Water authorities, small survey offices and college field courses need to sample and map lakes, reservoirs and slow rivers without sending people out in a boat. They need a small electric unmanned surface boat that follows a route, records water quality and weather, and brings back water samples. Two people carry it from a van to the bank. They service it with hand tools, often in the rain. In use it meets fresh water, sun, weed, shallows and stony landings.

The buyer supplies three instruments:
- a water probe, 60 mm across, about 250 mm long, 0.75 kg;
- a weather sensor with compass, 138 mm wide, made to sit on a 32 mm pole;
- a changeable instrument, up to 160 x 80 x 250 mm.

This is a middle-priced product: cost matters, but a lost survey day matters more. The maker is a small equipment builder with machining, sheet metal, welding, plastics and electronics work in house or nearby, and the usual moulding, casting, finishing and catalogue suppliers.

| Need | Target or limit |
|---|---|
| Volume | 60 a year |
| Length, beam, height ashore | 1.45, 0.8, 0.8 m at most |
| Mass with battery, no payload | 36 kg at most |
| Payload, samples included | 15 kg |
| Samples | four of 1 L, from at least 0.4 m deep, each within 3 minutes |
| Cruise | 1.5 m/s for 3 h, on 25 V and 280 W |
| Draught, loaded | 200 mm at most |
| Each lifting point | 1,300 N upward |
| Sideways knock on the weather sensor | 200 N |
| Compass heading after refitting | within 2 degrees |
| Closed electronics | IP67 |
| Moving blades | out of reach of a 12 mm test finger |
| Stop | one control at the stern halts every drive |
| Radio | 1 km |
| Flooded hull, no payload | stays afloat |

The designer's answer:

Heights are from the underside of the thruster guards. Left and right are as seen from ahead of the bow.

**1. What the water and the two carriers ask**

- Loaded weight at the heaviest is (32 + 15) x 9.81 = 461 N. The 1,300 N on one lifting point is nearly three times that.
- Energy is 280 W x 3 h = 840 Wh. A 25.2 V, 40 Ah pack holds 1,008 Wh, enough for 3.6 h.
- The 28 kg is an estimate. Thick plastic shells may bring it to 32 kg, so I judge loads and flotation at 32.

**2. Shallow draught with protected propellers**

- The hull has a keel body in the middle, a sponson each side and a tunnel between for each thruster. The tunnel roofs lie 63 mm above the keel.
- A plain flat-bottomed hull loses. At 47 kg and about 0.65 x 1.1 m at the water it sinks 66 mm, and thruster and guard hang another 118 below it: 184 mm, only 16 short of the limit. With tunnels I estimate 155 mm at the stern.
- Twin hulls lose too. At 0.8 m beam with 250 mm hulls, a 10.8 kg instrument in one sits 275 mm off centre and heels the boat with 10.8 x 9.81 x 0.275 = 29 N m, so each change of instrument needs fresh ballast.
- Two thrusters 400 mm apart steer by difference in thrust. One alone gives 48 N x 0.2 m = 9.6 N m. A single propeller with a rudder can't turn on the spot at a sampling point.

**3. Two skins and one joint**

- Hull and deck are 3 mm ASA, which stands sun, thermoformed over raised tools. Hand-laid glass needs moulds as well, plus hours of lay-up per shell. Large injection tools don't pay at 60 a year.
- Forming asks for draft (5 degrees on the hull, 4 on the deck's skirt) and rounded creases.
- The shells meet on 18 mm glued flanges, which an EPDM fender covers.
- The plastic deck lets the antennas stand inside.
- Three foam blocks hold 15.6 L.

**4. Lids that four screws can close**

- A flat gasket would lift between screws up to 332 mm apart. Each hatch instead has a spigot with a 6 mm sponge cord, squeezed sideways to 4.3 mm in a rim.
- Screws end in blind inserts, so no water follows the thread.

**5. Thrusters that may flood**

- Each is a potted outrunner turning an 84 mm propeller directly. A motor inside the hull would need a rotating shaft seal below the waterline.
- At 3,000 rpm the propeller takes about 0.5 N m and pushes about 48 N. The motor gives 0.06 N m/A x 22 A = 1.3 N m.
- Flanged polymer bushes carry a 6 mm shaft. Thrust on the flange is 48 N / 84 mm2 = 0.57 MPa at about 1.4 m/s. That needs water as lubricant, so the thrusters must not run ashore.
- A ring ahead and one astern split the annulus into gaps of about 8.5 to 9 mm.
- An aluminium guard with 10 mm slots sheds weed and takes the ground's load. Its cheeks clear the duct by about 5.5 mm and pass the load to a rail bonded inside the hull.

**6. Water from half a metre down**

- A fixed tube 0.4 m deep breaks the draught limit, and a hose on a winch adds a drum and a rotary joint. A 520 mm arm stows across the transom and swings down.
- Its weight asks about 0.36 N m. The worm servo gives 2 N m and holds without current.
- A close-wound spring in the arm folds when weed or the bed strikes it.
- A three-roller pump squeezes a silicone tube, so only the tube and its end couplers touch the sample in the pump. At about 2.2 mL a turn and 200 rpm, a litre takes 1,000 / (2.2 x 200 / 60) = 136 s.
- Pinch valves choose the bottle or a flushing line.

**7. Instruments in the right place**

- The probe hangs in an open well through the hull, its tip 5 mm above the keel's underside, so what slides along the keel misses it. It lifts out through a screw lid in the deck.
- The weather sensor stands on a 31.75 x 2 mm aluminium tube. A 200 N knock at its top, 250 mm above the collar, gives 50 N m / 1,309 mm3 = 38 MPa.
- A pin and dog-point screws clock the compass to the hull.

**8. Service through three hatches**

- The deck is glued, so what needs service must pass a hatch. The battery is lowered into the empty instrument bay and slid 117 mm forward.
- Main fuses and contactor stand on one panel, valves on another. Each is wired or plumbed at the bench, held by two thumb screws, and plugs into the aft bulkhead.
- The controller box, speed controllers, radios and pump lie under the side hatches.

**9. Power, water and the stop**

- The drive supply runs from the pack through a 50 A fuse and a contactor to both speed controllers, in 6 mm2 cable. Each thruster has three cores of 2.5 mm2.
- Power cables keep mainly to the left, hoses to the right.
- The stern button opens the contactor and a relay on the board. Together they cut thrusters, intake servo and pump. Position reports continue.

**How each family is made, at 60 boats a year**

- Shells: thermoformed, trimmed on the router, drilled in jigs.
- Hatches, rims, bulkheads, rails: routed ASA plate, which bonds to the skins and expands with them. Inside corners need a cutter's radius.
- Propellers, ducts, cones: PA12 powder printing, which suits blades and swept arms without moulds.
- Tray, floor, panels, guards: laser-cut aluminium, folded where needed. 
- Inserts, ferrules, mast flange, pump rollers: turned.
- Motors, pack, valves, connectors, handles, fender: bought.

**Order of assembly**

1. Glue rails, frame, foam and well into the hull.
2. Fit thrusters and guards from below, then propellers and tail cones from astern.
3. Fit tray, rack and floor with their units; then sockets, servo and arm.
4. Build up the deck while both its faces can be reached, glue it on and push on the fender.
5. Fit mast and probe. Through the hatches fit panels, battery and bottles.
6. In service, two screws free a tail cone and two more the propeller.

**Check against the brief**

- Volume: met; the only large tools are the two forming tools for the shells.
- Size: met, 1,300 x 700 x 687 mm against 1,450 x 800 x 800.
- Mass: met by estimate, 28 kg, perhaps 32, of 36 allowed; to be weighed.
- Payload: met for room, with 4.2 kg in the bottles and 10.8 kg in a bay for 180 x 90 x 280 mm (160 x 80 x 250 asked). Trim to be tested.
- Samples: four bottles; inlet about 490 mm down when lightly loaded; about 140 s each. Met by calculation.
- Cruise: energy met with a new pack, 3.6 h at 280 W. One that has lost over a sixth of its capacity misses 3 h and must be replaced. Speed at that power to be tested.
- Draught: about 155 mm loaded, to be tested.
- Lifting points: deck stress estimated at 17 MPa in a full 3 mm. Forming thins the sheet, so its starting thickness must be worked out; to be proof-loaded.
- Knock: tube met at 38 MPa, about 120 at its screw holes, against 240 for 6061-T6; the deck below, estimated at 19 MPa, to be tested.
- Heading: 1.5 degrees expected, to be tested.
- IP67: the controller's box, the pack and the main connectors are rated so. Radios and fuse block rely on the closed hull, which is to be tested. Not met for them with a hatch open in the rain: they need sealed cases.
- Test finger: met, gaps of 9 mm or less.
- Stop: met in the circuit, to be tried afloat.
- Radio: to be tested, since the antennas sit low under the deck. If range falls short, they must go up the mast.
- Flooded: to be tested without payload, once the pieces' weight under water is summed against the foam's lift. With full payload the reserve is doubtful; the same sum will size any extra foam.
- Stony landings: not shown. Strength and wear of the guards and the bare 3 mm keel are to be worked out.
- Cost: not costed.

Three more weak spots stay open. The large floor can't leave a glued boat, only its units can; it would have to be split. The bushes are wearing parts, whose life is to be tested. The intake pipe comes within about 3 % of yield if the arm is folded level while the servo gives its peak torque; it needs a thicker wall or a lower torque limit.

design.py (build123d, millimetres) builds the pieces and their assembly, and ends with product, the parts list, where each made piece names the folder of its shop programs. Its other words: bodies: what moves as one, the first standing still; joins: how the copies of a body hold; joints: a tree, each at 0 in the pose drawn; cables: drawn only; order: each copy with the way it comes from, and how far; show: about six seconds of the product at work; in_place: wound, tied or threaded where it sits; carries: the load of its use; yearly: how many are made in a year; spec: the ratings, loads, sizes and flows of such a product; drives: what moves each axis; tools: tool points with their payload; balances: it walks, flies, swims or balances. Part 1 of 4:

FILE: design.py
"""STN-200 unmanned sampling and survey boat. The thrusters' guards stand on z = 0 and the bow points to -y."""
import math
from functools import cache

from build123d import *


# ---------------------------------------------------------------- shells
DECK_T, HULL_T = 3, 3
KEEL_Z, JOINT_Z, SHEER_Z, TOP_Z = 55, 230, 255, 390
BOW_Y, STERN_Y, SIDE_X = -605, 647, 326
SHEER = [(96, BOW_Y), (272, -530), (SIDE_X, -389), (SIDE_X, STERN_Y)]  # corners of the deck's edge
SHEER_R, TOP_R = (70, 50, 470, 30), (16, 12, 16, 14)  # their radii at the edge and at the level top
RUNS = (380, 325, 205, 150, 32)  # how far each facet runs in: foredeck, two bow facets, flank, transom
RISE = TOP_Z - SHEER_Z
CREASE_R, SKIRT_DRAFT = 9, 4
FLANGE_W, ROOT_R = 18, 5  # glued flange under the fender
RAMP_Y, RAMP_ANGLE, RAMP_X, RAMP_DRAFT, RAMP_R = 262, 7.25, 100, 6, 7  # the deck falls between the shoulders
HULL_R, HULL_DRAFT, CHINE_R = (130, 90, 470, 40), 5, 12
KEEL_X, DEADRISE, ROCKER_Y, ROCKER_R = 110, 10, -130, 950  # M-shaped bottom
TUNNEL_X, TUNNEL_W, TUNNEL_FLARE, TUNNEL_R, TUNNEL_EDGE_R, ROOF_Z = 200, 172, 10, 10, 8, 118  # empty, the boat floats at 141 astern: the roof lies 23 and the blades' tips 41 under water
FENDER_W, FENDER_H, FENDER_R, FENDER_WALL = 24, 50, 15, 2
DOWEL_D, DOWEL_L, DOWEL_HOLE, FLANGE_DOWELS = 4, 6, 4.1, [(SIDE_X + 12, -250), (-SIDE_X - 12, 580)]  # glued dowels place the deck, the rails and the probe's carrier

# ---------------------------------------------------------------- deck fittings
CENTRE_HATCH, CENTRE_HATCH_Y = (292, 355), 34.5
SIDE_HATCH, SIDE_HATCH_S, SIDE_HATCH_Y = (178, 370), 101, 423  # S: down the flank from the top's edge
HATCH_T, HATCH_R, HATCH_EDGE_R, HATCH_GAP, SCREW_INSET = 10, 12, 3, 2, 19
LAND, OPENING_R, RIM_T, RIM_INSET, MOUTH, MOUTH_R, LEAD_IN = 26, 16, 8, 10, 31, 20, 2  # from the hatch's edge: the deck's opening, the rim and its mouth
SPIGOT, SPIGOT_H, CORD_D, CORD_Z, GROOVE, GROOVE_W = MOUTH + 0.6, 15, 6, -9.75, MOUTH + 4.3, 6.5  # the mouth squeezes the cord by 28 %
POCKET_INSET, POCKET_DEPTH, POCKET_R, RIB_W = 38, HATCH_T - DECK_T, 13, 10  # the skin is as thick as the deck's
GRIP_W, GRIP_L, GRIP_DEPTH, GRIP_R = 80, 22, 6.5, 10  # a recess for four fingertips under each hatch's aft edge
INSERT_D, INSERT_L, INSERT_HEAD_D, INSERT_HEAD_H, INSERT_DRILL, INSERT_TAP = 9, 12, 12, 4, 12, 9
INSERT_SEAT_D, SLEEVE_D, SLEEVE_L = INSERT_D - 0.1, 8, HATCH_GAP + HATCH_T - INSERT_HEAD_H  # the rim grips the insert's knurl; a steel sleeve takes the screw's force
HANDLE_L, HANDLE_W, HANDLE_H, HANDLE_CROWN, HANDLE_PITCH, HANDLE_FOOT = 170, 26, 51, 4, 150, 12
BOW_HANDLE_S, STERN_HANDLE_S = 41, 340  # along the foredeck and along the ramp
BOW_BACKING, STERN_BACKING = [(82.5, -33), (106.5, 100)], [(95, -40), (95, 20)]  # they reach the creases: 17 MPa in the deck at 1300 N
NUT_D, NUT_L, NUT_HEAD_D, NUT_HEAD_H, NUT_TAP, NUT_DRILL = 14, RIM_T - 0.2, 24, 10, 12, 14
STRIP, STRIP_T, GLUE_LINE = [(113, 297), (171, 262), (171, 607), (113, 607)], 0.5, 0.1
MAST_Y, MAST_D, MAST_TOP_Z, MAST_PCD = -186, 31.75, TOP_Z + 185, 60
MAST_FLANGE_D, MAST_FLANGE_T, MAST_COLLAR_D, MAST_COLLAR_H = 76, 10, 44, 45
MAST_WALL, MAST_WAY_D, MAST_PILOT_D, MAST_PILOT_H, SEAL_T = 2, 12, 24, 3.5, 2
MAST_SET_Z, MAST_SET_ANGLES, MAST_WEEP_Z, MAST_WEEP_D = 30, (45, 135), 13, 3
DOG_D, DOG_L, DOG_HOLE, MAST_PIN_AT, MAST_PIN_L, MAST_PIN_DEPTH = 3.5, 2.5, 3.6, (0, MAST_PCD / 2), 10, 6  # a pin clocks the flange to the deck, and the screws' dog points clock tube and head: the compass goes back within 1.5 degrees
MAST_PLATE_D, MAST_PLATE_BORE, MAST_PLATE_T, MAST_TAP, MAST_DRILL = 74, 40, 12.7, 8.7, 10
MAST_Z = TOP_Z + 0.8 * SEAL_T  # the seal is squeezed by a fifth
MAST_L = round(MAST_TOP_Z - MAST_Z - MAST_FLANGE_T)
HEAD_Z, HEAD_D, HEAD_SOCKET_D = TOP_Z + 131, 138, 50
HEAD_DEPTH = MAST_Z + MAST_FLANGE_T + MAST_L - HEAD_Z
HEAD_BODY, HEAD_DISC, HEAD_POST = (67, 113), (151, 166), 32  # heights above the socket's mouth; posts' square
HEAD_CLAMP_Z, HEAD_CLAMP_ANGLE, HEAD_PLUG, HEAD_VENT = 39, -122, (0, -46), (38, -40)
HEAD_LABEL, HEAD_LABEL_Z, HEAD_MARK = (57, 24), 95, (-19, -48)
SWITCH_S, SWITCH_Y, SWITCH_D, SWITCH_CAP_AT = 25, 138, 19, (-22, 0, 14)
STOP_X, VENT_X, TRANSOM_S, STOP_D, VENT_D = -60, 60, 42, 22, 12  # on the transom
DRAIN_Z, DRAIN_D, OUTLET_Y, OUTLET_Z, OUTLET_D = KEEL_Z + 28, 18, 275, 190, 12  # each is bedded in sealant and drawn up by a nut
CAP_S, CAP_D, CAP_BODY_D, CAP_THREAD_D = 117, 190, 146, 134

# ---------------------------------------------------------------- frame
BULKHEAD_T, FORE_BULKHEAD_Y, AFT_BULKHEAD_Y = 3, -290, 222  # forward faces
BILGE_Z, SEAT_Z = KEEL_Z + HULL_T, ROOF_Z + HULL_T
FORE_BULKHEAD_KEEL, FORE_BULKHEAD_TOP = BILGE_Z + 13.7, [(243, 322), (190, 354), (146, 363)]
FORE_WINDOWS = [(180, (330, 76)), (290, (330, 90))]  # height of the middle, and size
AFT_BULKHEAD_TOP = [(180, 382), (170, TOP_Z - DECK_T)]
WINDOW, WINDOW_AT, MID_WINDOW, MID_WINDOW_Z = (200, 86), (196, 195), (140, 230), 232
RIB_X, RIB_DEPTH, RIB_Z = MID_WINDOW[0] / 2 + 10, 24, (145, TOP_Z - DECK_T - 2)  # two ribs stiffen the aft bulkhead beside its sockets
STRINGER_X, STRINGER_T, STRINGER_TOP, LUG_L, LUG_H, ROUTED_R = 60, 10, KEEL_Z + 30, 8, 12, 3.6
RAIL_W, RAIL_H, RAIL_Y, RAIL_BOSS_D, RAIL_DOWELS_Y = 18, 16, (-21, 621), 36, (265, 545)
RAIL_INSERT_D, RAIL_INSERT_L, RAIL_DRILL, PILOT_D, PILOT_L = 6.4, 9.5, 11, 3.3, 13  # holes for M5 heat-set inserts and for 4.2 tapping screws
FLOOR_Z, FLOOR_T, FLOOR_X = SEAT_Z + RAIL_H, 1.9, 296
FLOOR_TOP = FLOOR_Z + FLOOR_T
FLOOR_Y, FLOOR_SCREWS_Y = (232, 622), (242, 487, 612)
FLOOR_WINDOWS = [((0, 401), (352, 302)), ((-250, 362), (64, 146)), ((260, 358), (44, 216)), ((0, 587), (140, 38))]  # middle and size
RACK_X, RACK_Y, RACK_ARM_W, RACK_SCREWS_Y = 116, (-112, 218), 20, (-11, 208)
PANEL_TOP, PANEL_Y, PANEL_SCREW_X, PANEL_SCREWS_Y, PEG_HOLE_D = FLOOR_TOP + FLOOR_T, (-23, 219), 107, (12, 162), 9  # both panels lift out through the centre hatch
POWER_PANEL_X, POWER_WINDOWS = (-262, -98), [((-223, 58), (54, 106))]
VALVE_PANEL_X, VALVE_WINDOWS = (98, 294), [((197, 82), (24, 152)), ((128, 88), (24, 116))]
SIDE_FOAM = [(180, SEAT_Z), (312, SEAT_Z), (312, 202), (236, 278), (180, 278)]
SIDE_FOAM_L = 250
BOW_FOAM = [(FORE_BULKHEAD_Y, SEAT_Z), (FORE_BULKHEAD_Y, 235), (-400, 235), (-430, 205), (-430, SEAT_Z + 25), (-385, SEAT_Z)]
BOW_FOAM_W = 450
SHEET_T, BEND_R = 1.52, 2  # tray and antenna bracket
TRAY_Y, TRAY_X, TRAY_SIDES_Y, TRAY_SIDE_H, TRAY_WINDOW = (-258, 196), 90, (-240, -22), 28, (84, 60)
TRAY_SCREWS_Y, TRAY_TOP = (-249, -12, 85.5, 187), STRINGER_TOP + SHEET_T  # none lies where the pack slides
BAY_Y, BAY_L, BAY_X = -64, 96, TRAY_X + 3.5  # the payload bay lies wholly under the centre hatch: a load of 180 x 90 x 280 is lowered straight in
BAR_X, BAR_W, BAR_SCREW_X, BAR_SCREW_Y = 112, 22, 104.5, -96  # the bar between bay and battery passes the hatch flat
BATTERY, STRAP_W, STRAP_T = (2 * TRAY_X, 90, 240), 25, 1.5
BATTERY_Y = BAY_Y - BAY_L / 2 - BAR_W - 2 - BATTERY[1] / 2  # the pack is lowered into the empty bay and slid forward to the lugs; it is charged there
LUG_Y = BATTERY_Y - BATTERY[1] / 2 - 1 - LUG_L / 2

# ---------------------------------------------------------------- thrusters: z runs aft from the stator base, y is up
THRUSTER_Y, PLATE_T, PAD_R = 505, 4.76, 55
THRUSTER_Z = ROOF_Z - PLATE_T - PAD_R
HUB_D, HUB_L, TUBE_D, TUBE_L, SHAFT_D, SHAFT_L, SHAFT_FLAT, BUSH_D, BUSH_L = 49, 16, 14, 36, 6, 70, 2.6, 8, 8
BUSH_SEAT_D, BUSH_BORE = BUSH_D - 0.03, SHAFT_D + 0.1  # pressed in, a bush keeps 0.07 of play
STATOR_D, STATOR_Z, BELL_D, BELL_END, BELL_SCREW_R = 36, (5, 33), 44, 44, 12
PROP_D, PROP_PITCH, PROP_Z, PROP_END, BLADE_EDGE = 84, 90, 24, 47, 1
BLADE = [(19, 26, 4), (28, 34, 3.4), (36, 38, 2.8), (44, 37, 2.2)]  # radius, chord, thickness
DUCT_BORE, DUCT_END, CONE_Z, NOSE_L = 86, 62, (50, 78), 38
TAIL_SCREW_R, TAIL_ANGLES, TAIL_LUG_T, TAIL_BOSS_L = 49.5, (45, 225), 4, 16
RING_R, RING, RINGS_Z = (HUB_D + DUCT_BORE) / 4, (1.6, 8), (-3.5, 56)  # a ring at each end keeps fingers from the blades
ARM_ANGLE, FOOT_R, FOOT_W, FOOT_Z, FOOT_L = 45, DUCT_BORE / 2 + 2.5, 9, -1, 12
PAD_HOLES, PAD_INSERT_D, PAD_INSERT_L = [(x, z) for x in (-9, 9) for z in (12, 36)], 5.6, 6  # holes for M4 heat-set inserts
LEAD_R, LEAD_Z, LEAD_D, LEAD_WAY, GROMMET_D, GROMMET_LIP_D, NOSE_SCREW_R = 13, -42, 8, 9.5, 12, 15, 13
PLATE_Z, PLATE_W, PLATE_SCREWS_Z = (-88, 108), 44, (-76, 96)
COLLAR_Z = -HUB_L - 5.3  # end play 0.4 for the nylon to swell
GUARD_T, GUARD_R, GUARD_W, GUARD_CHINE, GUARD_FLANGE_X, GUARD_SCREW_X = 2.28, 3, 110, 10, 77, 68  # W: between the cheeks, 5.5 clear of the duct
GUARD_Y, GUARD_FLANGE_Y, GUARD_SCREWS_Y = (283, 318, 482, 492, 590), (450, 598), (297, THRUSTER_Y + LEAD_Z, 585)  # tab, two bends and the shoe's ends
GRILLE_W, GRILLE_SLOT, GRILLE_BAR, GRILLE_SLOTS, CHEEK_WINDOW = 90, 10, 6, 5, (74, 70)

# ---------------------------------------------------------------- sampler
WELL_Y, WELL_D, WELL_WALL, WELL_PLAY, WELL_FOOT_D, WELL_FOOT_T = 378, 160, 2.5, 0.18, 176, 10
WELL_SOCKET_Z, PROBE_ANGLE, LEDGE_ANGLES = 340, 195, (30, 150, 270)
CARRIER_Z, CARRIER_T, CARRIER_LEAD_IN, CARRIER_VENT_D = 266, 10, 4, 8
PROBE_D, PROBE_Z, CLAMP_D, CLAMP_T, CLAMP_EAR, CLAMP_SLIT = 60, (KEEL_Z + 5, KEEL_Z + 255), 82, 12, 13, 2  # drawn up into the well, so what slides along the keel passes under it; the stream past the open mouth flushes the electrodes
CLAMP_HOLES, CLAMP_SCREW_Y = [(-12, 47), (12, 47)], -46
INTAKE_X, INTAKE_Z, INTAKE_L, INTAKE_OFF, INTAKE_LEG = 225, 185, 520, 18, 68  # swung down from the transom, the wand draws from 500 under the surface
INTAKE_D, INTAKE_WALL, INTAKE_BEND_R, INTAKE_LEAD_IN = 6.35, 0.9, 13, 0.4  # it yields at 3.8 N m
SPRING_D, SPRING_WIRE, SPRING_L, SPRING_AT = 16, 3, 180, 38  # between pipe and wand: straight up to 0.8 N m, it then folds any way, and puts 2.6 N m on the pipe when the wand trails level
SPRING_BORE, SPRING_GRIP = SPRING_D - 2 * SPRING_WIRE, 0.09  # grip: how far the opened end coils are drawn into their seats
FERRULE_D, FERRULE_COLLAR, FERRULE_NOSE, FERRULE_SEAT, FERRULE_SOCKET, FERRULE_BORE = 12, 3, (9, 8), (SPRING_BORE + 0.25, 15), (6.4, 12), 3.2  # nose, seat and socket: across and long; the seat grips any spring within the coil tolerance of EN 15800
FERRULE_BARB, FERRULE_NECK, FERRULE_LEAD_IN = (5.8, 4), (5, 8), 0.4
PIPE_ENTRY = FERRULE_SOCKET[1] - FERRULE_NOSE[1]  # how far a pipe reaches past the ferrule's collar
WAND_L = INTAKE_L - SPRING_AT - SPRING_L + PIPE_ENTRY
REST_AT, REST_T, REST_TOP, REST_PRONG, REST_MOUTH, REST_SCREWS, REST_PILOT_L = 480, 16, 14, 5, (5, 18, 34), (-8, 4), 11  # mouth: where the slot, the prong and the ramp end below the wand
DRIVE, DRIVE_HOLES, DRIVE_PILOT_D, DRIVE_SHAFT_D, DRIVE_HUB_L, DRIVE_PLUG = (46, 46, 34), 32, 18, 12, 13, (-14, -14)
DRIVE_HUB_D, HUB_CLAMP_L, HUB_SLIT, HUB_HINGE, HUB_SCREW_X, HUB_SEAT = 20, 11, 1, 2, 6, 3  # the shaft's slit hub, and where its screw's head bears
DRIVE_WASHER_D, DRIVE_WASHER_T = 12, 1  # ISO 7093 M4
DRIVE_Z = -HULL_T - 0.8 * SEAL_T  # the seal is squeezed by a fifth
DRIVE_BACK = DRIVE_Z - DRIVE[2]
UNION_DEPTH, UNION_L, COUPLER_L, BARB_D, BARB_BORE = 14, 28, 13, 4.2, 2.4  # barbs for hose of 3.2 bore
PUMP_X, PUMP_Y, PUMP_H = 216, 345, 38  # the motor's face; axis above the floor
PUMP_SIDE, PUMP_T, PUMP_BACK, PUMP_FOOT, PUMP_FOOT_X, PUMP_FOOT_Z = 72, 26, 5, 5.5, 45, 6.5
RACE_D, HOSE_D, HOSE_BORE, HOSE_SLOT_W, HOSE_Z, HOSE_LEG = 56, 8, 4.8, 7.7, 15.5, PUMP_SIDE / 2
COVER_T, COVER_TAP, COVER_DRILL, COVER_HOLES = 3, 9, 12, [(-29, -29), (29, -29), (-13, 31), (13, 31)]
ROTOR_D, ROTOR_HUB_D, ROTOR_Z, ROTOR_L, ROTOR_CHEEK, ROTOR_SET_Z, ROTOR_WAY_D = 44, 20, 5.5, 20, 3.3, 8.5, 5.5
ROLLER_D, ROLLER_L, ROLLER_R, ROLLER_LEAD_IN, PIN_D = 14.8, 13, 18, 1.5, 4  # the tube's two walls are squeezed from 3.2 to 2.6
MOTOR_SHAFT_D, MOTOR_SHAFT_L, MOTOR_PILOT_D, MOTOR_PCD = 8, 20, 22, 28
PIN_SEAT_D, ROLLER_BORE = PIN_D - 0.03, PIN_D + 0.1  # pressed and running
HOSE_R = (RACE_D - HOSE_D) / 2
LINE_D, LINE_H, WASTE_H = 6.4, 62, 24  # hoses 3.2 x 6.4; heights of the sample lines and the waste line above the panel
VALVE_X, VALVES_Y, MANIFOLD_X = 160, [40 + 32 * k for k in range(5)], PUMP_X + HOSE_Z
VALVE_PLUG, BARB_L, MANIFOLD_END = (-19, 30), 22, 82
COLLECTOR_AT, METER_AT, METER = (268, 70), (215, 192), (28, 22, 34)
BOTTLE_D, BOTTLE_H, BOTTLE_PITCH, OVERFLOW_R = 91, 218, 97, 16
KEEPER_Y, KEEPER_D, KEEPER_SEAT_R, KEEPER_Z, ROD_L = TRAY_SCREWS_Y[2], 104, 29, 175.4, 210  # Z: on the bottles' shoulders, above the tray
BOTTLES = [(i * BOTTLE_PITCH / 2, KEEPER_Y + j * BOTTLE_PITCH / 2) for i, j in ((1, -1), (-1, -1), (-1, 1), (1, 1))]

# ---------------------------------------------------------------- electrics
FOOT_T = 3  # mounting feet of the bought units
BOX, BOX_AT, BOX_LID_H, BOX_POSTS, BOX_EARS = (110, 160, 48), (-240, 362), 14, (47, 72), (18, 86)  # its four screws lie under the left hatch
BOARD, BOARD_R, BOARD_T, BOARD_Z, BOARD_HOLES = (90, 126), 3, 1.6, 10, [(-38, -56), (-38, 56), (14, -56), (14, 0), (14, 56)]
PORT_X, PORTS_Y, PORT_Z = 31, (-56, -41, -18, 6, 15, 24, 33, 42), 35  # the board's sockets J1 to J8, and the height of the box's header
ENTRY, ENTRY_OUT, ENTRY_IN, ENTRY_SCREW_Y, LOOM_PLUG_L, LOOM_PITCH = (92, 14), 14, 9, 54, 30, (10, 8)
CONTACTOR_AT, FUSE_AT, BUS_AT, PAYLOAD_AT = (-236, 150), (-140, 122), (-178, 80), (-140, 32)
ESC_AT, RADIO_AT, RECEIVER_AT, LEAK_AT = (272, 525), (-222, 525), (222, 525), (0, 520)  # the first three under the side hatches
BRACKET_Y, BRACKET_W, BRACKET_H, BRACKET_X, BRACKET_FOOT, ANTENNAS_X = 603, 36, 62, 160, 24, (-138, 0, 138)
EARS = {"Valve": (14, 13), "Manifold": (15, 48), "Flow meter": (0, 17), "Contactor": (0, 27), "Fuse": (0, 42), "Bus bar": (0, 52), "Payload": (0, 26), "Speed controller": (0, 37), "Radio": (0, 40)}
BATTERY_POLES_X, CHARGE_X, POLE_Y, POLE_H, TERMINAL_H = (-62, -40), 55, 35, 14, 8  # the pack's sockets face aft, toward the hatch
CONTACTOR, CONTACTOR_POLES = (42, 42, 36), [(-10, -9), (-10, 9), (11, 0)]  # in, out, coil
FUSE, FUSE_POLES = (30, 70, 20), [(0, -22), (-6, 22), (6, 22)]  # in, out, electronics branch
BUS, BUS_POLES = (22, 90, 14), [(0, -30), (0, 0), (0, 30)]
PAYLOAD, PAYLOAD_POLES = (26, 38, 24), [(0, 9), (0, -9)]  # lead, capped socket
ESC, ESC_POLES, ESC_FUSE = (40, 60, 18), [(-10, 20), (10, 20), (0, -20), (0, 0)], (13, -4)  # plus, minus, phases, signal
RADIO, RECEIVER, RADIO_POLES = (46, 66, 18), (30, 66, 14), [(0, -22), (0, 22)]  # data, antenna
CLIP_H, POWER_CLIPS_Y, POWER_LANES, HEAD_CLIPS_Y, HEAD_LANE_X = 10, (-42, 42), (24, 40), (70, -20, -110), -126  # cable clips on the box and under the centre rim
LINK_CLIPS_X, LINK_LANES_Y = (-90, 90), (562, 578)  # and on the floor
CLINCH_HOLE_D, ROD_NUT_HOLE_D, SMA_D, GLAND_D, GLAND_H = 5.4, 8.7, 6.35, 16, 25  # for M4 and M6 clinch nuts, SMA antennas and M16 glands
NOSE_D, SOCKET_ENDS, PLUG_L, PLUG_DEPTH, SWITCH_END, STOP_END = 12, (14, -22), 40, 9, -46, -50  # M12 connectors, and where their noses end
MAST_PLUG_D, MAST_PLUG_L, MAST_GLAND_H = 20, 54, 22  # plug and gland pass the mast's hole in the deck
COUPLING_X, COUPLINGS_Z = 115, {"drive": 264, "power": 310, "mast": 352, "feed": 264, "waste": 302, "valves": 346}  # on the aft bulkhead, at the centre hatch's aft corners and clear of the bottles' way
DRIVE_COUPLING, LOOM_COUPLING, HOSE_COUPLING, COUPLING_FLANGE, COUPLING_NOSE, COUPLING_BACK = (28, 62), (22, 56), (12, 34), 3, 14, 24  # thread, and how far the plug stands out

ON = (Align.CENTER, Align.CENTER, Align.MIN)
UNDER = (Align.CENTER, Align.CENTER, Align.MAX)
CUT = Mode.SUBTRACT
FLIP = Rot(180, 0, 0)


def tan(degrees):
    return math.tan(math.radians(degrees))


def polar(r, degrees):
    return r * math.cos(math.radians(degrees)), r * math.sin(math.radians(degrees))


def up(z):
    return Pos(0, 0, z)


def radial(r, degrees, z):
    """On the z axis at height z, r out along that bearing, and facing out."""
    return Rot(0, 0, degrees) * Pos(r, 0, z) * Rot(0, 90, 0)


def flank(side, s, y):
    """On the right (1) or left (-1) flank, s down from the top's edge."""
    face = Plane((side * (SIDE_X - RUNS[3]), y, TOP_Z), x_dir=(RUNS[3], 0, -side * RISE), z_dir=(side * RISE, 0, RUNS[3]))
    return face.location * Pos(side * s, 0)


def corners(size, inset=0):
    return [(i * (size[0] / 2 - inset), j * (size[1] / 2 - inset)) for i in (-1, 1) for j in (-1, 1)]


def ears(kind, x=0, y=0):
    return [(x + i * EARS[kind][0], y + i * EARS[kind][1]) for i in (-1, 1)]


# ---------------------------------------------------------------- places
FOREDECK = Plane((0, BOW_Y, SHEER_Z), x_dir=(1, 0, 0), z_dir=(0, -RISE, RUNS[0])).location
RAMP = Pos(0, RAMP_Y, TOP_Z) * Rot(-RAMP_ANGLE, 0, 0)
TRANSOM = Plane((0, STERN_Y, SHEER_Z), x_dir=(1, 0, 0), z_dir=(0, RISE, RUNS[4])).location
HATCHES = [Pos(0, CENTRE_HATCH_Y, TOP_Z), flank(-1, SIDE_HATCH_S, SIDE_HATCH_Y), flank(1, SIDE_HATCH_S, SIDE_HATCH_Y)]
HATCH_SCREWS = [place * Pos(p) for place, size in zip(HATCHES, (CENTRE_HATCH, SIDE_HATCH, SIDE_HATCH)) for p in corners(size, SCREW_INSET)]
HANDLES = [FOREDECK * Pos(0, BOW_HANDLE_S), RAMP * Pos(0, STERN_HANDLE_S)]
HANDLE_HOLES = [(-HANDLE_PITCH / 2, 0), (HANDLE_PITCH / 2, 0)]
MAST, MAST_HOLES = Pos(0, MAST_Y), [polar(MAST_PCD / 2, 45 + 90 * k) for k in range(4)]
MAST_ON_RIM = Pos(0, MAST_Y - CENTRE_HATCH_Y)
MAST_SETS, HEAD_CLAMP = [radial(MAST_D / 2, angle, MAST_SET_Z) for angle in MAST_SET_ANGLES], radial(MAST_D / 2, HEAD_CLAMP_ANGLE, HEAD_CLAMP_Z)  # where the three screws meet the tube
TUBE_HOLES = [*((up(-MAST_FLANGE_T) * place, DOG_HOLE) for place in MAST_SETS), (up(MAST_L - HEAD_DEPTH) * HEAD_CLAMP, DOG_HOLE), (radial(MAST_D / 2, 90, MAST_WEEP_Z - MAST_FLANGE_T), MAST_WEEP_D)]
MAST_GLAND = MAST * up(MAST_Z - MAST_PILOT_H) * FLIP
HEAD, CAP, SWITCH = MAST * up(HEAD_Z), RAMP * Pos(0, CAP_S), flank(-1, SWITCH_S, SWITCH_Y)
STOP, VENT = (TRANSOM * Pos(x, -TRANSOM_S) for x in (STOP_X, VENT_X))
DRAIN, INTAKE = (Pos(x, STERN_Y - (JOINT_Z - z) * tan(HULL_DRAFT), z) * Rot(-90 - HULL_DRAFT, 0, 0) for x, z in ((0, DRAIN_Z), (INTAKE_X, INTAKE_Z)))
OUTLET = Pos(SIDE_X - (JOINT_Z - OUTLET_Z) * tan(HULL_DRAFT), OUTLET_Y, OUTLET_Z) * Rot(0, 90 + HULL_DRAFT, 0)
DRIVE_SCREWS, UNION = corners((DRIVE_HOLES, DRIVE_HOLES)), INTAKE * up(UNION_DEPTH - INTAKE_LEG) * FLIP
STRAINER, HUB_CLAMP_Z = INTAKE * Pos(-INTAKE_L, 0, INTAKE_OFF) * Rot(0, 90, 0), DRIVE_BACK - DRIVE_HUB_L + HUB_CLAMP_L / 2
HUB_SCREW = Pos(HUB_SCREW_X, 0) * radial(HUB_SEAT, -90, HUB_CLAMP_Z)
KNUCKLE, REST = INTAKE * Pos(-SPRING_AT, 0, INTAKE_OFF) * Rot(0, -90, 0), INTAKE * Pos(-REST_AT, 0) * Rot(0, -90, 0)
FERRULES, REST_HOLES = [KNUCKLE, KNUCKLE * up(SPRING_L) * FLIP], [Pos(0, y) * Rot(0, -90, 0) for y in REST_SCREWS]
SIDES = (-TUNNEL_X, TUNNEL_X)
THRUSTERS = [Plane((x, THRUSTER_Y, THRUSTER_Z), x_dir=(-1, 0, 0), z_dir=(0, 1, 0)).location for x in SIDES]
GUARD_HOLES = [(0, GUARD_SCREWS_Y[0]), *((x, y) for y in GUARD_SCREWS_Y[1:] for x in (-GUARD_SCREW_X, GUARD_SCREW_X))]
ROOF_HOLES, LEAD_Y = [*GUARD_HOLES, *((0, THRUSTER_Y + z) for z in PLATE_SCREWS_Z)], THRUSTER_Y + LEAD_Z
WELL, WELL_TOP = Pos(0, WELL_Y), TOP_Z - (WELL_Y - RAMP_Y) * tan(RAMP_ANGLE) - DECK_T / math.cos(math.radians(RAMP_ANGLE))
WELL_SOCKET, LEDGE = radial(WELL_D / 2, PROBE_ANGLE, WELL_SOCKET_Z), [radial(WELL_D / 2, angle, CARRIER_Z - DOWEL_D / 2) for angle in LEDGE_ANGLES]
COUPLINGS = {name: Pos(COUPLING_X * (1 if k > 2 else -1), AFT_BULKHEAD_Y, z) * Rot(90, 0, 0) for k, (name, z) in enumerate(COUPLINGS_Z.items())}  # three on the left, three on the right
LOOM_PLACES, HOSE_PLACES = [COUPLINGS["power"], COUPLINGS["valves"]], [COUPLINGS["feed"], COUPLINGS["waste"]]
COUPLING_HOLES = [(COUPLINGS["drive"], DRIVE_COUPLING[0]), (COUPLINGS["mast"], GLAND_D), *((place, LOOM_COUPLING[0]) for place in LOOM_PLACES), *((place, HOSE_COUPLING[0]) for place in HOSE_PLACES)]
SOCKETS = [COUPLINGS["mast"], WELL * WELL_SOCKET]
OUTER_PLUG, INNER_PLUG = up(SOCKET_ENDS[0] - PLUG_DEPTH), up(SOCKET_ENDS[1] + PLUG_DEPTH) * FLIP
MAST_PLUG = SOCKETS[0] * OUTER_PLUG
PLUGS = [SOCKETS[0] * INNER_PLUG, SOCKETS[1] * OUTER_PLUG, SOCKETS[1] * INNER_PLUG,  # behind the mast's socket, outside the well and in it
         SWITCH * up(SWITCH_END + PLUG_DEPTH) * FLIP, STOP * up(STOP_END + PLUG_DEPTH) * FLIP, INTAKE * Pos(*DRIVE_PLUG, DRIVE_BACK - 1) * FLIP]
PUMP = Plane((PUMP_X, PUMP_Y, FLOOR_TOP + PUMP_H), x_dir=(0, 1, 0), z_dir=(1, 0, 0)).location
ROLLERS, MOTOR_HOLES = [polar(ROLLER_R, 120 * k) for k in range(3)], [polar(MOTOR_PCD / 2, 45 + 90 * k) for k in range(4)]
CONTROL_BOX, ESCS = Pos(*BOX_AT, FLOOR_TOP), [(-ESC_AT[0], ESC_AT[1]), ESC_AT]
BOTTLE_PLACES = [Pos(*p, TRAY_TOP) * Rot(0, 0, math.copysign(90, p[1] - KEEPER_Y)) for p in BOTTLES]
HEADER = CONTROL_BOX * radial(BOX[0] / 2, 0, PORT_Z)
BAR_HOLES = [(side * BAR_SCREW_X, BAR_SCREW_Y) for side in (-1, 1)]
RACK_NUTS = [*((side * PANEL_SCREW_X, y) for side in (-1, 1) for y in PANEL_SCREWS_Y), *BAR_HOLES]
POWER_NUTS = [*ears("Contactor", *CONTACTOR_AT), *ears("Fuse", *FUSE_AT), *ears("Bus bar", *BUS_AT), *ears("Payload", *PAYLOAD_AT)]
VALVE_NUTS = [*(p for y in VALVES_Y for p in ears("Valve", VALVE_X, y)), *ears("Manifold", MANIFOLD_X, VALVES_Y[2]), *ears("Manifold", *COLLECTOR_AT), *ears("Flow meter", *METER_AT)]
FLOOR_NUTS = [*((BOX_AT[0] + i * BOX_EARS[0], BOX_AT[1] + j * BOX_EARS[1]) for i in (-1, 1) for j in (-1, 1)), *(p for at in ESCS for p in ears("Speed controller", *at)), *ears("Radio", *RADIO_AT), *ears("Radio", *RECEIVER_AT)]
BRACKET_NUTS = [(i * (BRACKET_X + BRACKET_FOOT - 8), BRACKET_Y) for i in (-1, 1)]
PUMP_NUTS = [(PUMP_X + PUMP_FOOT_Z, PUMP_Y + i * PUMP_FOOT_X) for i in (-1, 1)]


# ================================================================ hull and deck
def plan(z, insets, radii):
    """The deck's outline at height z, each side moved in by its inset."""
    points, sides = [Vector(0, BOW_Y), *map(Vector, SHEER), Vector(0, STERN_Y)], []
    for a, b, inset in zip(points, points[1:], insets):
        way = (b - a).normalized()
        sides.append(Axis(a + Vector(-way.Y, way.X) * inset, way))
    half = [a.intersect(b) for a, b in zip(sides, sides[1:])]
    with BuildLine() as line:
        FilletPolyline(*[(p.X, p.Y) for p in half], *[(-p.X, p.Y) for p in half[::-1]], radius=[*radii, *radii[::-1]], close=True)
    return up(z) * Face(line.wires()[0])


def around(z, inset, radii=SHEER_R):
    return plan(z, [inset] * 5, [r - inset for r in radii])


def creases(part):
    """The sharp edges of a body, but for those in the joint."""
    sides = {}
    for face in part.faces():
        for edge in face.edges():
            sides.setdefault(edge, []).append(face)
    return [e for e, f in sides.items() if len(f) == 2 and abs((e @ 0.5).Z - JOINT_Z) > 0.01 and f[0].normal_at(e @ 0.5).get_angle(f[1].normal_at(e @ 0.5)) > 3]


@cache
def deck_body(inset=0):
    """The deck as a solid: its outside, or the room that lies inset within it."""

    def facets(z):
        part = (z - SHEER_Z) / RISE
        return plan(z, [run * part + inset * math.hypot(run, RISE) / RISE for run in RUNS], [low + (high - low) * part - inset for low, high in zip(SHEER_R, TOP_R)])

    with BuildPart() as body:
        loft([facets(JOINT_Z), facets(TOP_Z - inset)], ruled=True)
        skirt = around(JOINT_Z, inset - (SHEER_Z - JOINT_Z) * tan(SKIRT_DRAFT))
        extrude(skirt, amount=TOP_Z - JOINT_Z + 5, dir=(0, 0, 1), taper=SKIRT_DRAFT, mode=Mode.INTERSECT)
        fillet(body.edges().group_by(Axis.Z)[-1], CREASE_R - inset)
        fillet(creases(body.part), CREASE_R - inset)
        with BuildSketch(Plane(RAMP * Pos(0, -60, -inset) * Rot(90, 0, 0))) as trough:
            floor = RAMP_X + inset * tan(45 - RAMP_DRAFT / 2)
            Polygon((-floor, 0), (floor, 0), (floor + 80 * tan(RAMP_DRAFT), 80), (-floor - 80 * tan(RAMP_DRAFT), 80), align=None)
            fillet(trough.vertices().group_by(Axis.Y)[0], 4 + inset)
        extrude(amount=-520, mode=CUT)
        fillet(creases(body.part), RAMP_R - inset)
    return body.part


@cache
def hull_body(inset=0):
    """The hull as a solid: a keel body and two sponsons, with a tunnel for each thruster between them."""
    with BuildPart() as body:
        extrude(around(JOINT_Z, inset, HULL_R), amount=JOINT_Z - KEEL_Z + 10, dir=(0, 0, -1), taper=HULL_DRAFT)
        with BuildPart(mode=Mode.INTERSECT):
            with BuildSketch(Plane.XZ.offset(-ROCKER_Y)) as vee:
                chine = KEEL_Z + (400 - KEEL_X) * tan(DEADRISE)
                Polygon((-KEEL_X, KEEL_Z), (KEEL_X, KEEL_Z), (400, chine), (400, TOP_Z), (-400, TOP_Z), (-400, chine), align=None)
                fillet(vee.vertices().group_by(Axis.Y)[0], 40)
                if inset:
                    offset(amount=-inset)
            frame = vee.sketch.faces()[0]
            extrude(frame, amount=900, dir=(0, 1, 0))
            revolve(frame, Axis((0, ROCKER_Y, KEEL_Z + ROCKER_R), (-1, 0, 0)), 70)
        fillet(creases(body.part), CHINE_R - inset)
        with BuildSketch(Plane.XZ) as tunnels:
            with Locations(*[(x, ROOF_Z + inset) for x in SIDES]):
                roof = TUNNEL_W + 2 * inset * tan(45 - TUNNEL_FLARE / 2)
                Trapezoid(roof + 2 * 150 * tan(TUNNEL_FLARE), 150, 90 - TUNNEL_FLARE, align=(Align.CENTER, Align.MAX))
            fillet(tunnels.vertices().group_by(Axis.Y)[-1], TUNNEL_R + inset)
        extrude(amount=700, both=True, mode=CUT)
        fillet(creases(body.part), TUNNEL_EDGE_R - inset)
    return body.part


def deck_openings():
    """The routed openings as seen from above: hatches, well and the mast's cable way."""
    with BuildSketch() as openings:
        with Locations((0, CENTRE_HATCH_Y)):
            RectangleRounded(CENTRE_HATCH[0] - 2 * LAND, CENTRE_HATCH[1] - 2 * LAND, OPENING_R)
        with Locations(*[(place.position.X, SIDE_HATCH_Y) for place in HATCHES[1:]]):
            RectangleRounded((SIDE_HATCH[0] - 2 * LAND) * RUNS[3] / math.hypot(RUNS[3], RISE), SIDE_HATCH[1] - 2 * LAND, OPENING_R)
        with Locations((0, CAP.position.Y)):
            Circle(CAP_BODY_D / 2 + 1)
        with Locations(MAST):
            Circle(MAST_PILOT_D / 2 + 0.25)
    return openings.sketch


DECK_HOLES = [*((p, INSERT_D + 0.2) for p in HATCH_SCREWS), *((place * Pos(p), 9) for place in HANDLES for p in HANDLE_HOLES), *((MAST * Pos(*p, TOP_Z), 5.5) for p in MAST_HOLES), (SWITCH, SWITCH_D + 0.5), (STOP, STOP_D + 0.5), (VENT, VENT_D + 0.5),
              *((Pos(*p, JOINT_Z + DECK_T), DOWEL_HOLE) for p in FLANGE_DOWELS), (MAST * Pos(*MAST_PIN_AT, TOP_Z), DOWEL_HOLE)]
HULL_HOLES = [*((Pos(side + x, y, ROOF_Z) * FLIP, d) for side in SIDES for (x, y), d in (*((p, 5.5) for p in ROOF_HOLES), *(((0, y), DOWEL_HOLE) for y in RAIL_DOWELS_Y), ((0, LEAD_Y), LEAD_WAY))),
              (DRAIN, DRAIN_D + 0.5), (OUTLET, OUTLET_D + 0.5), (INTAKE, DRIVE_PILOT_D + 0.5), *((INTAKE * Pos(p), 4.5) for p in DRIVE_SCREWS), *((REST * place * FLIP, 4.5) for place in REST_HOLES),
              *((Pos(*p, JOINT_Z), DOWEL_HOLE) for p in FLANGE_DOWELS)]


def flanged(body, width, face, back, radius):
    """A body on a flange that lies between two heights, with a radius at the root."""
    with BuildPart() as part:
        add(body)
        extrude(around(back, -width), amount=abs(face - back), dir=(0, 0, face - back))
        fillet(part.faces().filter_by(Plane.XY).filter_by_position(Axis.Z, face - 0.01, face + 0.01)[0].inner_wires()[0].edges(), radius)
    return part.part


@cache
def deck_room():
    return flanged(deck_body(DECK_T), FLANGE_W + 5, JOINT_Z, JOINT_Z - 5, ROOT_R + DECK_T)


@cache
def hull_room():
    return flanged(hull_body(HULL_T), FLANGE_W + 5, JOINT_Z, JOINT_Z + 5, ROOT_R + HULL_T)


def make_deck():
    with BuildPart() as deck:
        add(flanged(deck_body(), FLANGE_W, JOINT_Z + DECK_T, JOINT_Z, ROOT_R))
        add(deck_room(), mode=CUT)
        extrude(up(SHEER_Z) * deck_openings(), amount=RISE + 5, mode=CUT)
        for d in sorted({d for _, d in DECK_HOLES}):
            with Locations(*[place for place, size in DECK_HOLES if size == d]):
                Hole(d / 2, depth=DECK_T + 1)
    return deck.part


def make_hull():
    with BuildPart() as hull:
        add(flanged(hull_body(), FLANGE_W, JOINT_Z - HULL_T, JOINT_Z, ROOT_R))
        add(hull_room(), mode=CUT)
        with Locations(WELL * up(KEEL_Z)):  # the well's tube stands in this hole
            Hole(WELL_D / 2 + WELL_PLAY, depth=HULL_T + 1)
        for d in sorted({d for _, d in HULL_HOLES}):
            with Locations(*[place for place, size in HULL_HOLES if size == d]):
                Hole(d / 2, depth=HULL_T + 1)
    return hull.part


def make_fender():
    """A hollow D profile, slotted for the two flanges; its ends are butted and glued."""
    with BuildPart() as fender:
        with BuildSketch(Plane((SIDE_X, 0, JOINT_Z - 1), x_dir=(1, 0, 0), z_dir=(0, -1, 0))) as profile:
            lean = (FENDER_H / 2 + 1) * tan(SKIRT_DRAFT)
            Polygon((0, -FENDER_H / 2), (FENDER_W, -FENDER_H / 2), (FENDER_W, FENDER_H / 2), (0.1, FENDER_H / 2), (lean + 0.1, 0), align=None)
            fillet(profile.vertices().group_by(Axis.X)[-1], FENDER_R)
            with Locations((0, 1 + (DECK_T - HULL_T) / 2)):
                Rectangle(2 * FLANGE_W + 1, DECK_T + HULL_T, mode=CUT)
            fillet([v for v in profile.vertices() if v.X < FLANGE_W / 2 and abs(v.Y) < 10], ROOT_R + 0.5)
            for side, gap in ((1, 1 + DECK_T), (-1, HULL_T - 1)):  # an air chamber above and below the flanges
                with BuildLine():
                    inner, outer, low, high = lean + FENDER_WALL, FENDER_W - FENDER_WALL, side * (gap + FENDER_WALL), side * (FENDER_H / 2 - FENDER_WALL)
                    FilletPolyline((inner, low), (outer, low), (outer, high), (inner, high), radius=(ROOT_R - 1.5, 2, FENDER_R - FENDER_WALL, 2), close=True)
                make_face(mode=CUT)
        sweep(path=around(JOINT_Z - 1, 0).outer_wire())
    return fender.part


# ================================================================ hatches
def within(size, inset):
    """An outline that runs parallel to the rim's mouth, inset from the hatch's edge."""
    with BuildSketch() as outline:
        RectangleRounded(size[0] - 2 * inset, size[1] - 2 * inset, MOUTH_R + MOUTH - inset)
    return outline.sketch


def hatch_pockets(size):
    across = 2 if size[0] > 200 else 1
    w, l = ((s - 2 * POCKET_INSET + RIB_W) / n for s, n in zip(size, (across, 2)))
    with BuildSketch() as pockets:
        with GridLocations(w, l, across, 2):
            RectangleRounded(w - RIB_W, l - RIB_W, POCKET_R)
    return pockets.sketch


def hatch(size):
    """Four screws can't press a flat gasket between them, so a spigot seals sideways in the rim"""
    with BuildPart() as lid:
        with BuildSketch():
            RectangleRounded(*size, HATCH_R)
        extrude(amount=HATCH_T)
        fillet(lid.edges().group_by(Axis.Z)[-1], HATCH_EDGE_R)
        extrude(within(size, SPIGOT), amount=-SPIGOT_H)
        with BuildSketch(Plane.XY.offset(CORD_Z)):
            add(within(size, MOUTH))
            add(within(size, GROOVE), mode=CUT)
        extrude(amount=GROOVE_W / 2, both=True, mode=CUT)
        extrude(within(size, POCKET_INSET), amount=-SPIGOT_H, mode=CUT)
        extrude(hatch_pockets(size), amount=POCKET_DEPTH, mode=CUT)
        with BuildSketch():  # finger recess
            with Locations((0, size[1] / 2)):
                RectangleRounded(GRIP_W, 2 * GRIP_L, GRIP_R)
        extrude(amount=GRIP_DEPTH, mode=CUT)
        with Locations(*[Pos(p) * FLIP for p in corners(size, SCREW_INSET)]):  # for the sleeves, and the seats on the inserts' heads
            CounterBoreHole(SLEEVE_D / 2 + 0.05, INSERT_HEAD_D / 2 + 0.35, INSERT_HEAD_H - HATCH_GAP)
    return lid.part


def cord(size):
    """Drawn round, into the groove's floor and the rim, which lie 4.3 apart; its ends are butted and glued"""
    inset = GROOVE - CORD_D / 2 + 0.4
    with BuildPart() as ring:
        with BuildSketch(Plane.XZ):
            with Locations((size[0] / 2 - inset, CORD_Z)):
                Circle(CORD_D / 2)
        sweep(path=up(CORD_Z) * within(size, inset).wire())
    return ring.part


def rim(size, tongue=0):
    """Glued under the deck; its mouth is the seal's seat"""
    with BuildPart() as frame:
        with BuildSketch():
            with Locations((0, -tongue / 2)):
                RectangleRounded(size[0] - 2 * RIM_INSET, size[1] - 2 * RIM_INSET + tongue, 8)
            add(within(size, MOUTH), mode=CUT)
        extrude(amount=RIM_T)
        chamfer(frame.faces().sort_by(Axis.Z)[-1].inner_wires()[0].edges(), LEAD_IN)
        with Locations(*corners(size, SCREW_INSET)):
            Hole(INSERT_SEAT_D / 2)
    return frame.part


def make_centre_hatch():
    return hatch(CENTRE_HATCH)


def make_side_hatch():
    return hatch(SIDE_HATCH)


def make_centre_seal():
    return cord(CENTRE_HATCH)


def make_side_seal():
    return cord(SIDE_HATCH)


def make_centre_rim():
    """Runs on under the mast, where it keeps the deck to 19 MPa at a knock of 200 N on the head"""
    with BuildPart() as frame:
        add(rim(CENTRE_HATCH, MAST_PLATE_D / 2 - MAST_ON_RIM.position.Y - CENTRE_HATCH[1] / 2 + RIM_INSET))
        with Locations(MAST_ON_RIM):
            Hole(MAST_PILOT_D / 2 + 0.25)
            with Locations(*MAST_HOLES):
                Hole(5.5 / 2)
    return frame.part


def make_side_rim():
    return rim(SIDE_HATCH)


def turned(*profile):
    """The face that a lathe profile of (radius, z) encloses, to revolve about z."""
    with BuildSketch(Plane.XZ) as sketch:
        Polygon(*profile, align=None)
    return sketch.sketch

def blind(d, core, thread, depth):
    """The section of a tapped blind hole below z = 0, with the drill's point."""
    return turned((0, 0), (d / 2, 0), (d / 2, -thread), (core / 2, -thread), (core / 2, -depth), (0, -depth - core / 2 / tan(59)))


def make_hatch_insert():
    """Blind, so that no water follows the screw; its shank is knurled and pressed into the rim; the hatch's sleeve is screwed down on its head"""
    r, head = INSERT_D / 2, INSERT_HEAD_D / 2
    with BuildPart() as insert:
        revolve(turned((0, -INSERT_L), (r - 0.5, -INSERT_L), (r, 0.5 - INSERT_L), (r, 0), (head, 0), (head, INSERT_HEAD_H - 0.4), (head - 0.4, INSERT_HEAD_H), (0, INSERT_HEAD_H)), Axis.Z)
        revolve(up(INSERT_HEAD_H) * blind(5, 4.2, INSERT_TAP, INSERT_DRILL), Axis.Z, mode=CUT)
    return insert.part


def make_hatch_sleeve():
    with BuildPart() as sleeve:
        Cylinder(SLEEVE_D / 2, SLEEVE_L, align=ON)
        chamfer(sleeve.edges().filter_by(GeomType.CIRCLE), 0.3)
        Hole(5.3 / 2)
    return sleeve.part


# ================================================================ deck fittings
def make_handle():
    with BuildPart() as handle:
        with BuildSketch(Plane.XZ) as side:
            with BuildLine():  # the grip is crowned
                end, shoulder = HANDLE_L / 2, HANDLE_H - HANDLE_CROWN
                Polyline((-end, shoulder), (-end, 0), (end, 0), (end, shoulder))
                ThreePointArc((end, shoulder), (0, HANDLE_H), (-end, shoulder))
            make_face()
            fillet(side.vertices().group_by(Axis.Y)[-1], 20)
            RectangleRounded(HANDLE_L - 50, 2 * (HANDLE_H - 13), 17, mode=CUT)
        extrude(amount=HANDLE_W / 2, both=True)
        fillet([e for e in handle.edges() if abs(abs(e.center().Y) - HANDLE_W / 2) < 0.01 and e.center().Z > 0.01], 2.5)
        with Locations(*[(x + math.copysign(6, x), 0, HANDLE_FOOT) for x, _ in HANDLE_HOLES]):
            Box(30, 17, HANDLE_H, align=ON, mode=CUT)
        with Locations(*HANDLE_HOLES):
            Hole(8.5 / 2)
    return handle.part


def handle_backing(half):
    with BuildPart() as plate:
        with BuildSketch() as outline:
            Polygon(*half, *[(-x, y) for x, y in half[::-1]], align=None)
            fillet(outline.vertices(), 8)
        extrude(amount=RIM_T)
        with Locations(*HANDLE_HOLES):
            Hole(NUT_D / 2 + 0.1)
    return plate.part


def make_bow_backing():
    return handle_backing(BOW_BACKING)


def make_stern_backing():
    return handle_backing(STERN_BACKING)


def make_handle_nut():
    """Blind, and glued into the backing from below, so that no water follows the screw"""
    r, head = NUT_D / 2, NUT_HEAD_D / 2
    with BuildPart() as part:
        revolve(turned((0, -NUT_HEAD_H), (head, -NUT_HEAD_H), (head, 0), (r, 0), (r, NUT_L - 0.5), (r - 0.5, NUT_L), (0, NUT_L)), Axis.Z)
        revolve(up(NUT_L) * blind(8, 6.8, NUT_TAP, NUT_DRILL), Axis.Z, mode=CUT)
    return part.part


def make_shoulder_strip():
    """Self-adhesive wear film on the top of each shoulder."""
    with BuildPart() as strip:
        with BuildSketch():
            Polygon(*STRIP, align=None)
        extrude(amount=STRIP_T)
    return strip.part


def make_mast_flange():
    """A gland under its M12 x 1.5 way shuts the hull; rain that gets into the collar runs out aft"""
    flange, collar, bore, pilot, way = MAST_FLANGE_D / 2, MAST_COLLAR_D / 2, MAST_D / 2 + 0.075, MAST_PILOT_D / 2, MAST_WAY_D / 2
    with BuildPart() as part:
        revolve(turned((way, -MAST_PILOT_H), (pilot - 0.5, -MAST_PILOT_H), (pilot, 0.5 - MAST_PILOT_H), (pilot, 0), (flange, 0), (flange, MAST_FLANGE_T - 1), (flange - 1, MAST_FLANGE_T), (collar, MAST_FLANGE_T),
                       (collar, MAST_COLLAR_H - 1), (collar - 1, MAST_COLLAR_H), (bore + 1, MAST_COLLAR_H), (bore, MAST_COLLAR_H - 1), (bore, MAST_FLANGE_T), (way, MAST_FLANGE_T)), Axis.Z)
        with Locations(*MAST_HOLES):
            Hole(5.5 / 2)
        with Locations(MAST_PIN_AT):
            Hole(DOWEL_HOLE / 2, depth=MAST_PIN_DEPTH)
        with Locations(*[radial(collar, angle, MAST_SET_Z) for angle in MAST_SET_ANGLES]):
            Hole(5 / 2, depth=8)
        with Locations(radial(collar, 90, MAST_WEEP_Z)):
            Hole(MAST_WEEP_D / 2, depth=8)
    return part.part


def make_mast_tube():
    """Three holes take the dog points of the screws in collar and head, and a fourth lies behind the collar's weep hole"""
    with BuildPart() as tube:
        Cylinder(MAST_D / 2, MAST_L, align=ON)
        chamfer(tube.edges().filter_by(GeomType.CIRCLE), 0.6)
        Hole(MAST_D / 2 - MAST_WALL)
        for place, d in TUBE_HOLES:
            with Locations(place):
                Hole(d / 2, depth=MAST_WALL + 1)
    return tube.part


def make_mast_seal():
    with BuildPart() as ring:
        Cylinder(MAST_FLANGE_D / 2 - 1, SEAL_T, align=ON)
        Hole(MAST_PILOT_D / 2 + 0.25)
        with Locations(*MAST_HOLES):
            Hole(5.5 / 2)
        with Locations(MAST_PIN_AT):
            Hole(DOWEL_HOLE / 2)
    return ring.part


def make_mast_backing():
    """Glued under the rim's tongue; its threads are blind"""
    with BuildPart() as ring:
        Cylinder(MAST_PLATE_D / 2, MAST_PLATE_T, align=ON)
        Hole(MAST_PLATE_BORE / 2)
        with Locations(*[(*p, MAST_PLATE_T) for p in MAST_HOLES]):
            add(Solid.revolve(blind(5, 4.2, MAST_TAP, MAST_DRILL).face(), 360, Axis.Z), mode=CUT)
    return ring.part


def make_weather_head():
    """Its compass reads along the label's recess, which faces the bow."""
    r, socket, (low, high) = HEAD_D / 2, HEAD_SOCKET_D / 2, HEAD_BODY
    with BuildPart() as head:
        revolve(turned((0, 0), (18, 0), (socket, 16), (socket, low), (r, low), (r, high), (r - 7, high), (r - 14, high - 6), (0, high - 6)), Axis.Z)
        with Locations((0, 0, HEAD_DISC[0])):
            Cylinder(r, HEAD_DISC[1] - HEAD_DISC[0], align=ON)
        rims = head.edges().filter_by(GeomType.CIRCLE)
        fillet([e for e in rims if e.radius > r - 8], 2.5)
        fillet([e for e in head.edges().filter_by(GeomType.CIRCLE) if abs(e.arc_center.Z - 16) < 0.01], 15)
        fillet([e for e in head.edges().filter_by(GeomType.CIRCLE) if abs(e.arc_center.Z - high + 6) < 0.01], 8)  # the dish's floor runs up into its rim
        with Locations(*[(*p, high - 8) for p in corners((2 * HEAD_POST, 2 * HEAD_POST))]):
            Cone(4.5, 6, HEAD_DISC[0] - high + 10, align=ON)
        fillet([e for e in head.edges().filter_by(GeomType.CIRCLE) if e.radius < 5], 2)  # the posts' feet
        with Locations((0, -r, HEAD_LABEL_Z)):  # label recess
            Box(HEAD_LABEL[0], 24, HEAD_LABEL[1], mode=CUT)
        with Locations((*HEAD_MARK, HEAD_DISC[1])):  # dimple
            Hole(2, depth=1)
        Hole(16, depth=HEAD_DEPTH)
        with Locations(radial(socket, HEAD_CLAMP_ANGLE, HEAD_CLAMP_Z)):
            Hole(5 / 2, depth=12)
        with Locations((*HEAD_PLUG, low), (*HEAD_VENT, low)):
            Hole(6, depth=8)
    return head.part


def knob(d, length, thread_d=12, thread_l=7):
    """A round-ended cap or vent on a short thread."""
    with BuildPart() as part:
        Cylinder(d / 2, length, align=ON)
        fillet(part.edges().sort_by(Axis.Z)[-1], min(d / 3, length / 2))
        Cylinder(thread_d / 2, thread_l, align=UNDER)
    return part.part


def make_head_plug():
    return knob(19, 40)


def make_head_vent():
    return knob(17, 9)


def make_vent():
    return knob(19, 8, VENT_D, 11)


def make_drain_plug():
    """The threaded socket and its flush, slotted plug, which the intake's wand clears by 10, are drawn as one"""
    with BuildPart() as plug:
        revolve(turned((0, -12), (DRAIN_D / 2 - 1, -12), (DRAIN_D / 2, -11), (DRAIN_D / 2, 0), (15, 0), (15, 2), (10, 3), (10, 4), (0, 4)), Axis.Z)
        with Locations((0, 0, 4)):
            Box(14, 2.5, 3, align=UNDER, mode=CUT)
    return plug.part


def nose(end, way=-1):
    """The profile of an M12 connector's nose, from the axis at its end back to its root."""
    return [(0, end), (NOSE_D / 2 - 0.6, end), (NOSE_D / 2, end - 0.6 * way), (NOSE_D / 2, end - (PLUG_DEPTH + 1) * way)]


def make_main_switch():
    with BuildPart() as switch:
        revolve(turned(*nose(SWITCH_END), (8, SWITCH_END + PLUG_DEPTH + 1), (8, -22), (SWITCH_D / 2, -22), (SWITCH_D / 2, 0), (12, 0), (12, 8), (10.5, 10), (8, 10), (8, 9), (7.5, 9), (7.5, 12), (6, 13), (0, 13)), Axis.Z)
    return switch.part


def make_switch_cap():
    """The switch's rubber cap, standing open on its strap."""
    with BuildPart() as cap:
        with Locations(SWITCH_CAP_AT):
            Cylinder(14, 14, align=ON)
            Cylinder(11.5, 10, align=ON, mode=CUT)
        fillet(cap.edges().sort_by(Axis.Z)[-1], 5)
        with BuildSketch():
            Circle(15)
            Circle(11.6, mode=CUT)  # stretched over the bezel
        extrude(amount=3)
        with Locations((-13.5, 0)):
            Box(2.4, 10, SWITCH_CAP_AT[2] + 11, align=ON)
    return cap.part


def make_stop_button():
    with BuildPart() as button:
        revolve(turned(*nose(STOP_END), (10, STOP_END + PLUG_DEPTH + 1), (10, -14), (STOP_D / 2, -14), (STOP_D / 2, 0), (15, 0), (15, 7), (8, 7), (8, 12), (17, 12), (17, 18), (11, 22), (0, 23)), Axis.Z)
    return button.part


def make_well_ring():
    r, body = CAP_D / 2, CAP_BODY_D / 2
    with BuildPart() as ring:
        revolve(turned((CAP_THREAD_D / 2, -12), (body - 1, -12), (body, -11), (body, 0), (r, 0), (r, 1.5), (r - 6, 4), (body, 4), (body, 1), (CAP_THREAD_D / 2, 1)), Axis.Z)
    return ring.part


def make_well_lid():
    r = CAP_THREAD_D / 2
    with BuildPart() as lid:
        revolve(turned((0, -6), (r - 3, -6), (r - 3, -11), (r, -11), (r, 1), (CAP_BODY_D / 2 - 1, 1), (CAP_BODY_D / 2 - 1, 4), (0, 4)), Axis.Z)
        with BuildSketch(Plane.XY.offset(4)) as grips:
            Circle(52)
            Rectangle(2 * r, 14, mode=CUT)
            fillet(grips.vertices(), 5)
        extrude(amount=-8, mode=CUT)
        with Locations((0, -40)):  # lets the air out of the well as it fills
            Hole(3 / 2)
    return lid.part


# ================================================================ frame
def bulkhead_outline(keel, top):
    """Follows the keel body, bridges the sponsons, and rises to the deck; the cut corners let bilge water pass."""

    def tunnel(z):
        return TUNNEL_X - TUNNEL_W / 2 - HULL_T * tan(45 - TUNNEL_FLARE / 2) - (SEAT_Z - z) * tan(TUNNEL_FLARE) - 0.3

    side = SIDE_X - HULL_T - 0.3
    half = [(tunnel(keel) - 12, keel), (tunnel(keel + 12), keel + 12), (tunnel(SEAT_Z), SEAT_Z), (side - (JOINT_Z - SEAT_Z) * tan(HULL_DRAFT), SEAT_Z), (side, JOINT_Z), (side, SHEER_Z - 3), *top]
    with BuildSketch() as outline:
        Polygon(*half, *[(-x, z) for x, z in half[::-1]], align=None)
        fillet([v for v in outline.vertices() if abs(v.Y - SEAT_Z) < 0.01 and abs(v.X) < TUNNEL_X], TUNNEL_R + HULL_T)
        with Locations((-STRINGER_X, keel), (STRINGER_X, keel)):  # it is slotted over the stringers
            RectangleRounded(STRINGER_T + 0.3, 2 * (STRINGER_TOP + ROUTED_R - keel), ROUTED_R, mode=CUT)
    return outline.sketch


def make_fore_bulkhead():
    with BuildPart() as bulkhead:
        with BuildSketch():
            add(bulkhead_outline(FORE_BULKHEAD_KEEL, FORE_BULKHEAD_TOP))
            for z, size in FORE_WINDOWS:
                with Locations((0, z)):
                    RectangleRounded(*size, 25, mode=CUT)
        extrude(amount=BULKHEAD_T)
    return bulkhead.part


def make_aft_bulkhead():
    with BuildPart() as bulkhead:
        with BuildSketch():
            add(bulkhead_outline(BILGE_Z, AFT_BULKHEAD_TOP))
            with Locations(*[(x, SEAT_Z) for x in SIDES]):  # and over the rails
                RectangleRounded(RAIL_W + 0.5, 2 * (RAIL_H + ROUTED_R), ROUTED_R, mode=CUT)
            with Locations(WINDOW_AT, (-WINDOW_AT[0], WINDOW_AT[1])):
                RectangleRounded(*WINDOW, 16, mode=CUT)
            with Locations((0, MID_WINDOW_Z)):
                RectangleRounded(*MID_WINDOW, 30, mode=CUT)
            for place, d in COUPLING_HOLES:
                with Locations((place.position.X, place.position.Z)):
                    Circle(d / 2 + 0.25, mode=CUT)
        extrude(amount=BULKHEAD_T)
    return bulkhead.part


def make_bulkhead_rib():
    """Drawn flat: x runs aft from the bulkhead, y is the boat's z. It is glued along the middle window's edge, in a bead at each side."""
    low, high = RIB_Z
    with BuildPart() as rib:
        with BuildSketch():
            Polygon((0, low), (RIB_DEPTH / 3, low), (RIB_DEPTH, low + 2 * RIB_DEPTH), (RIB_DEPTH, high), (0, high), align=None)
        extrude(amount=BULKHEAD_T / 2, both=True)
    return rib.part
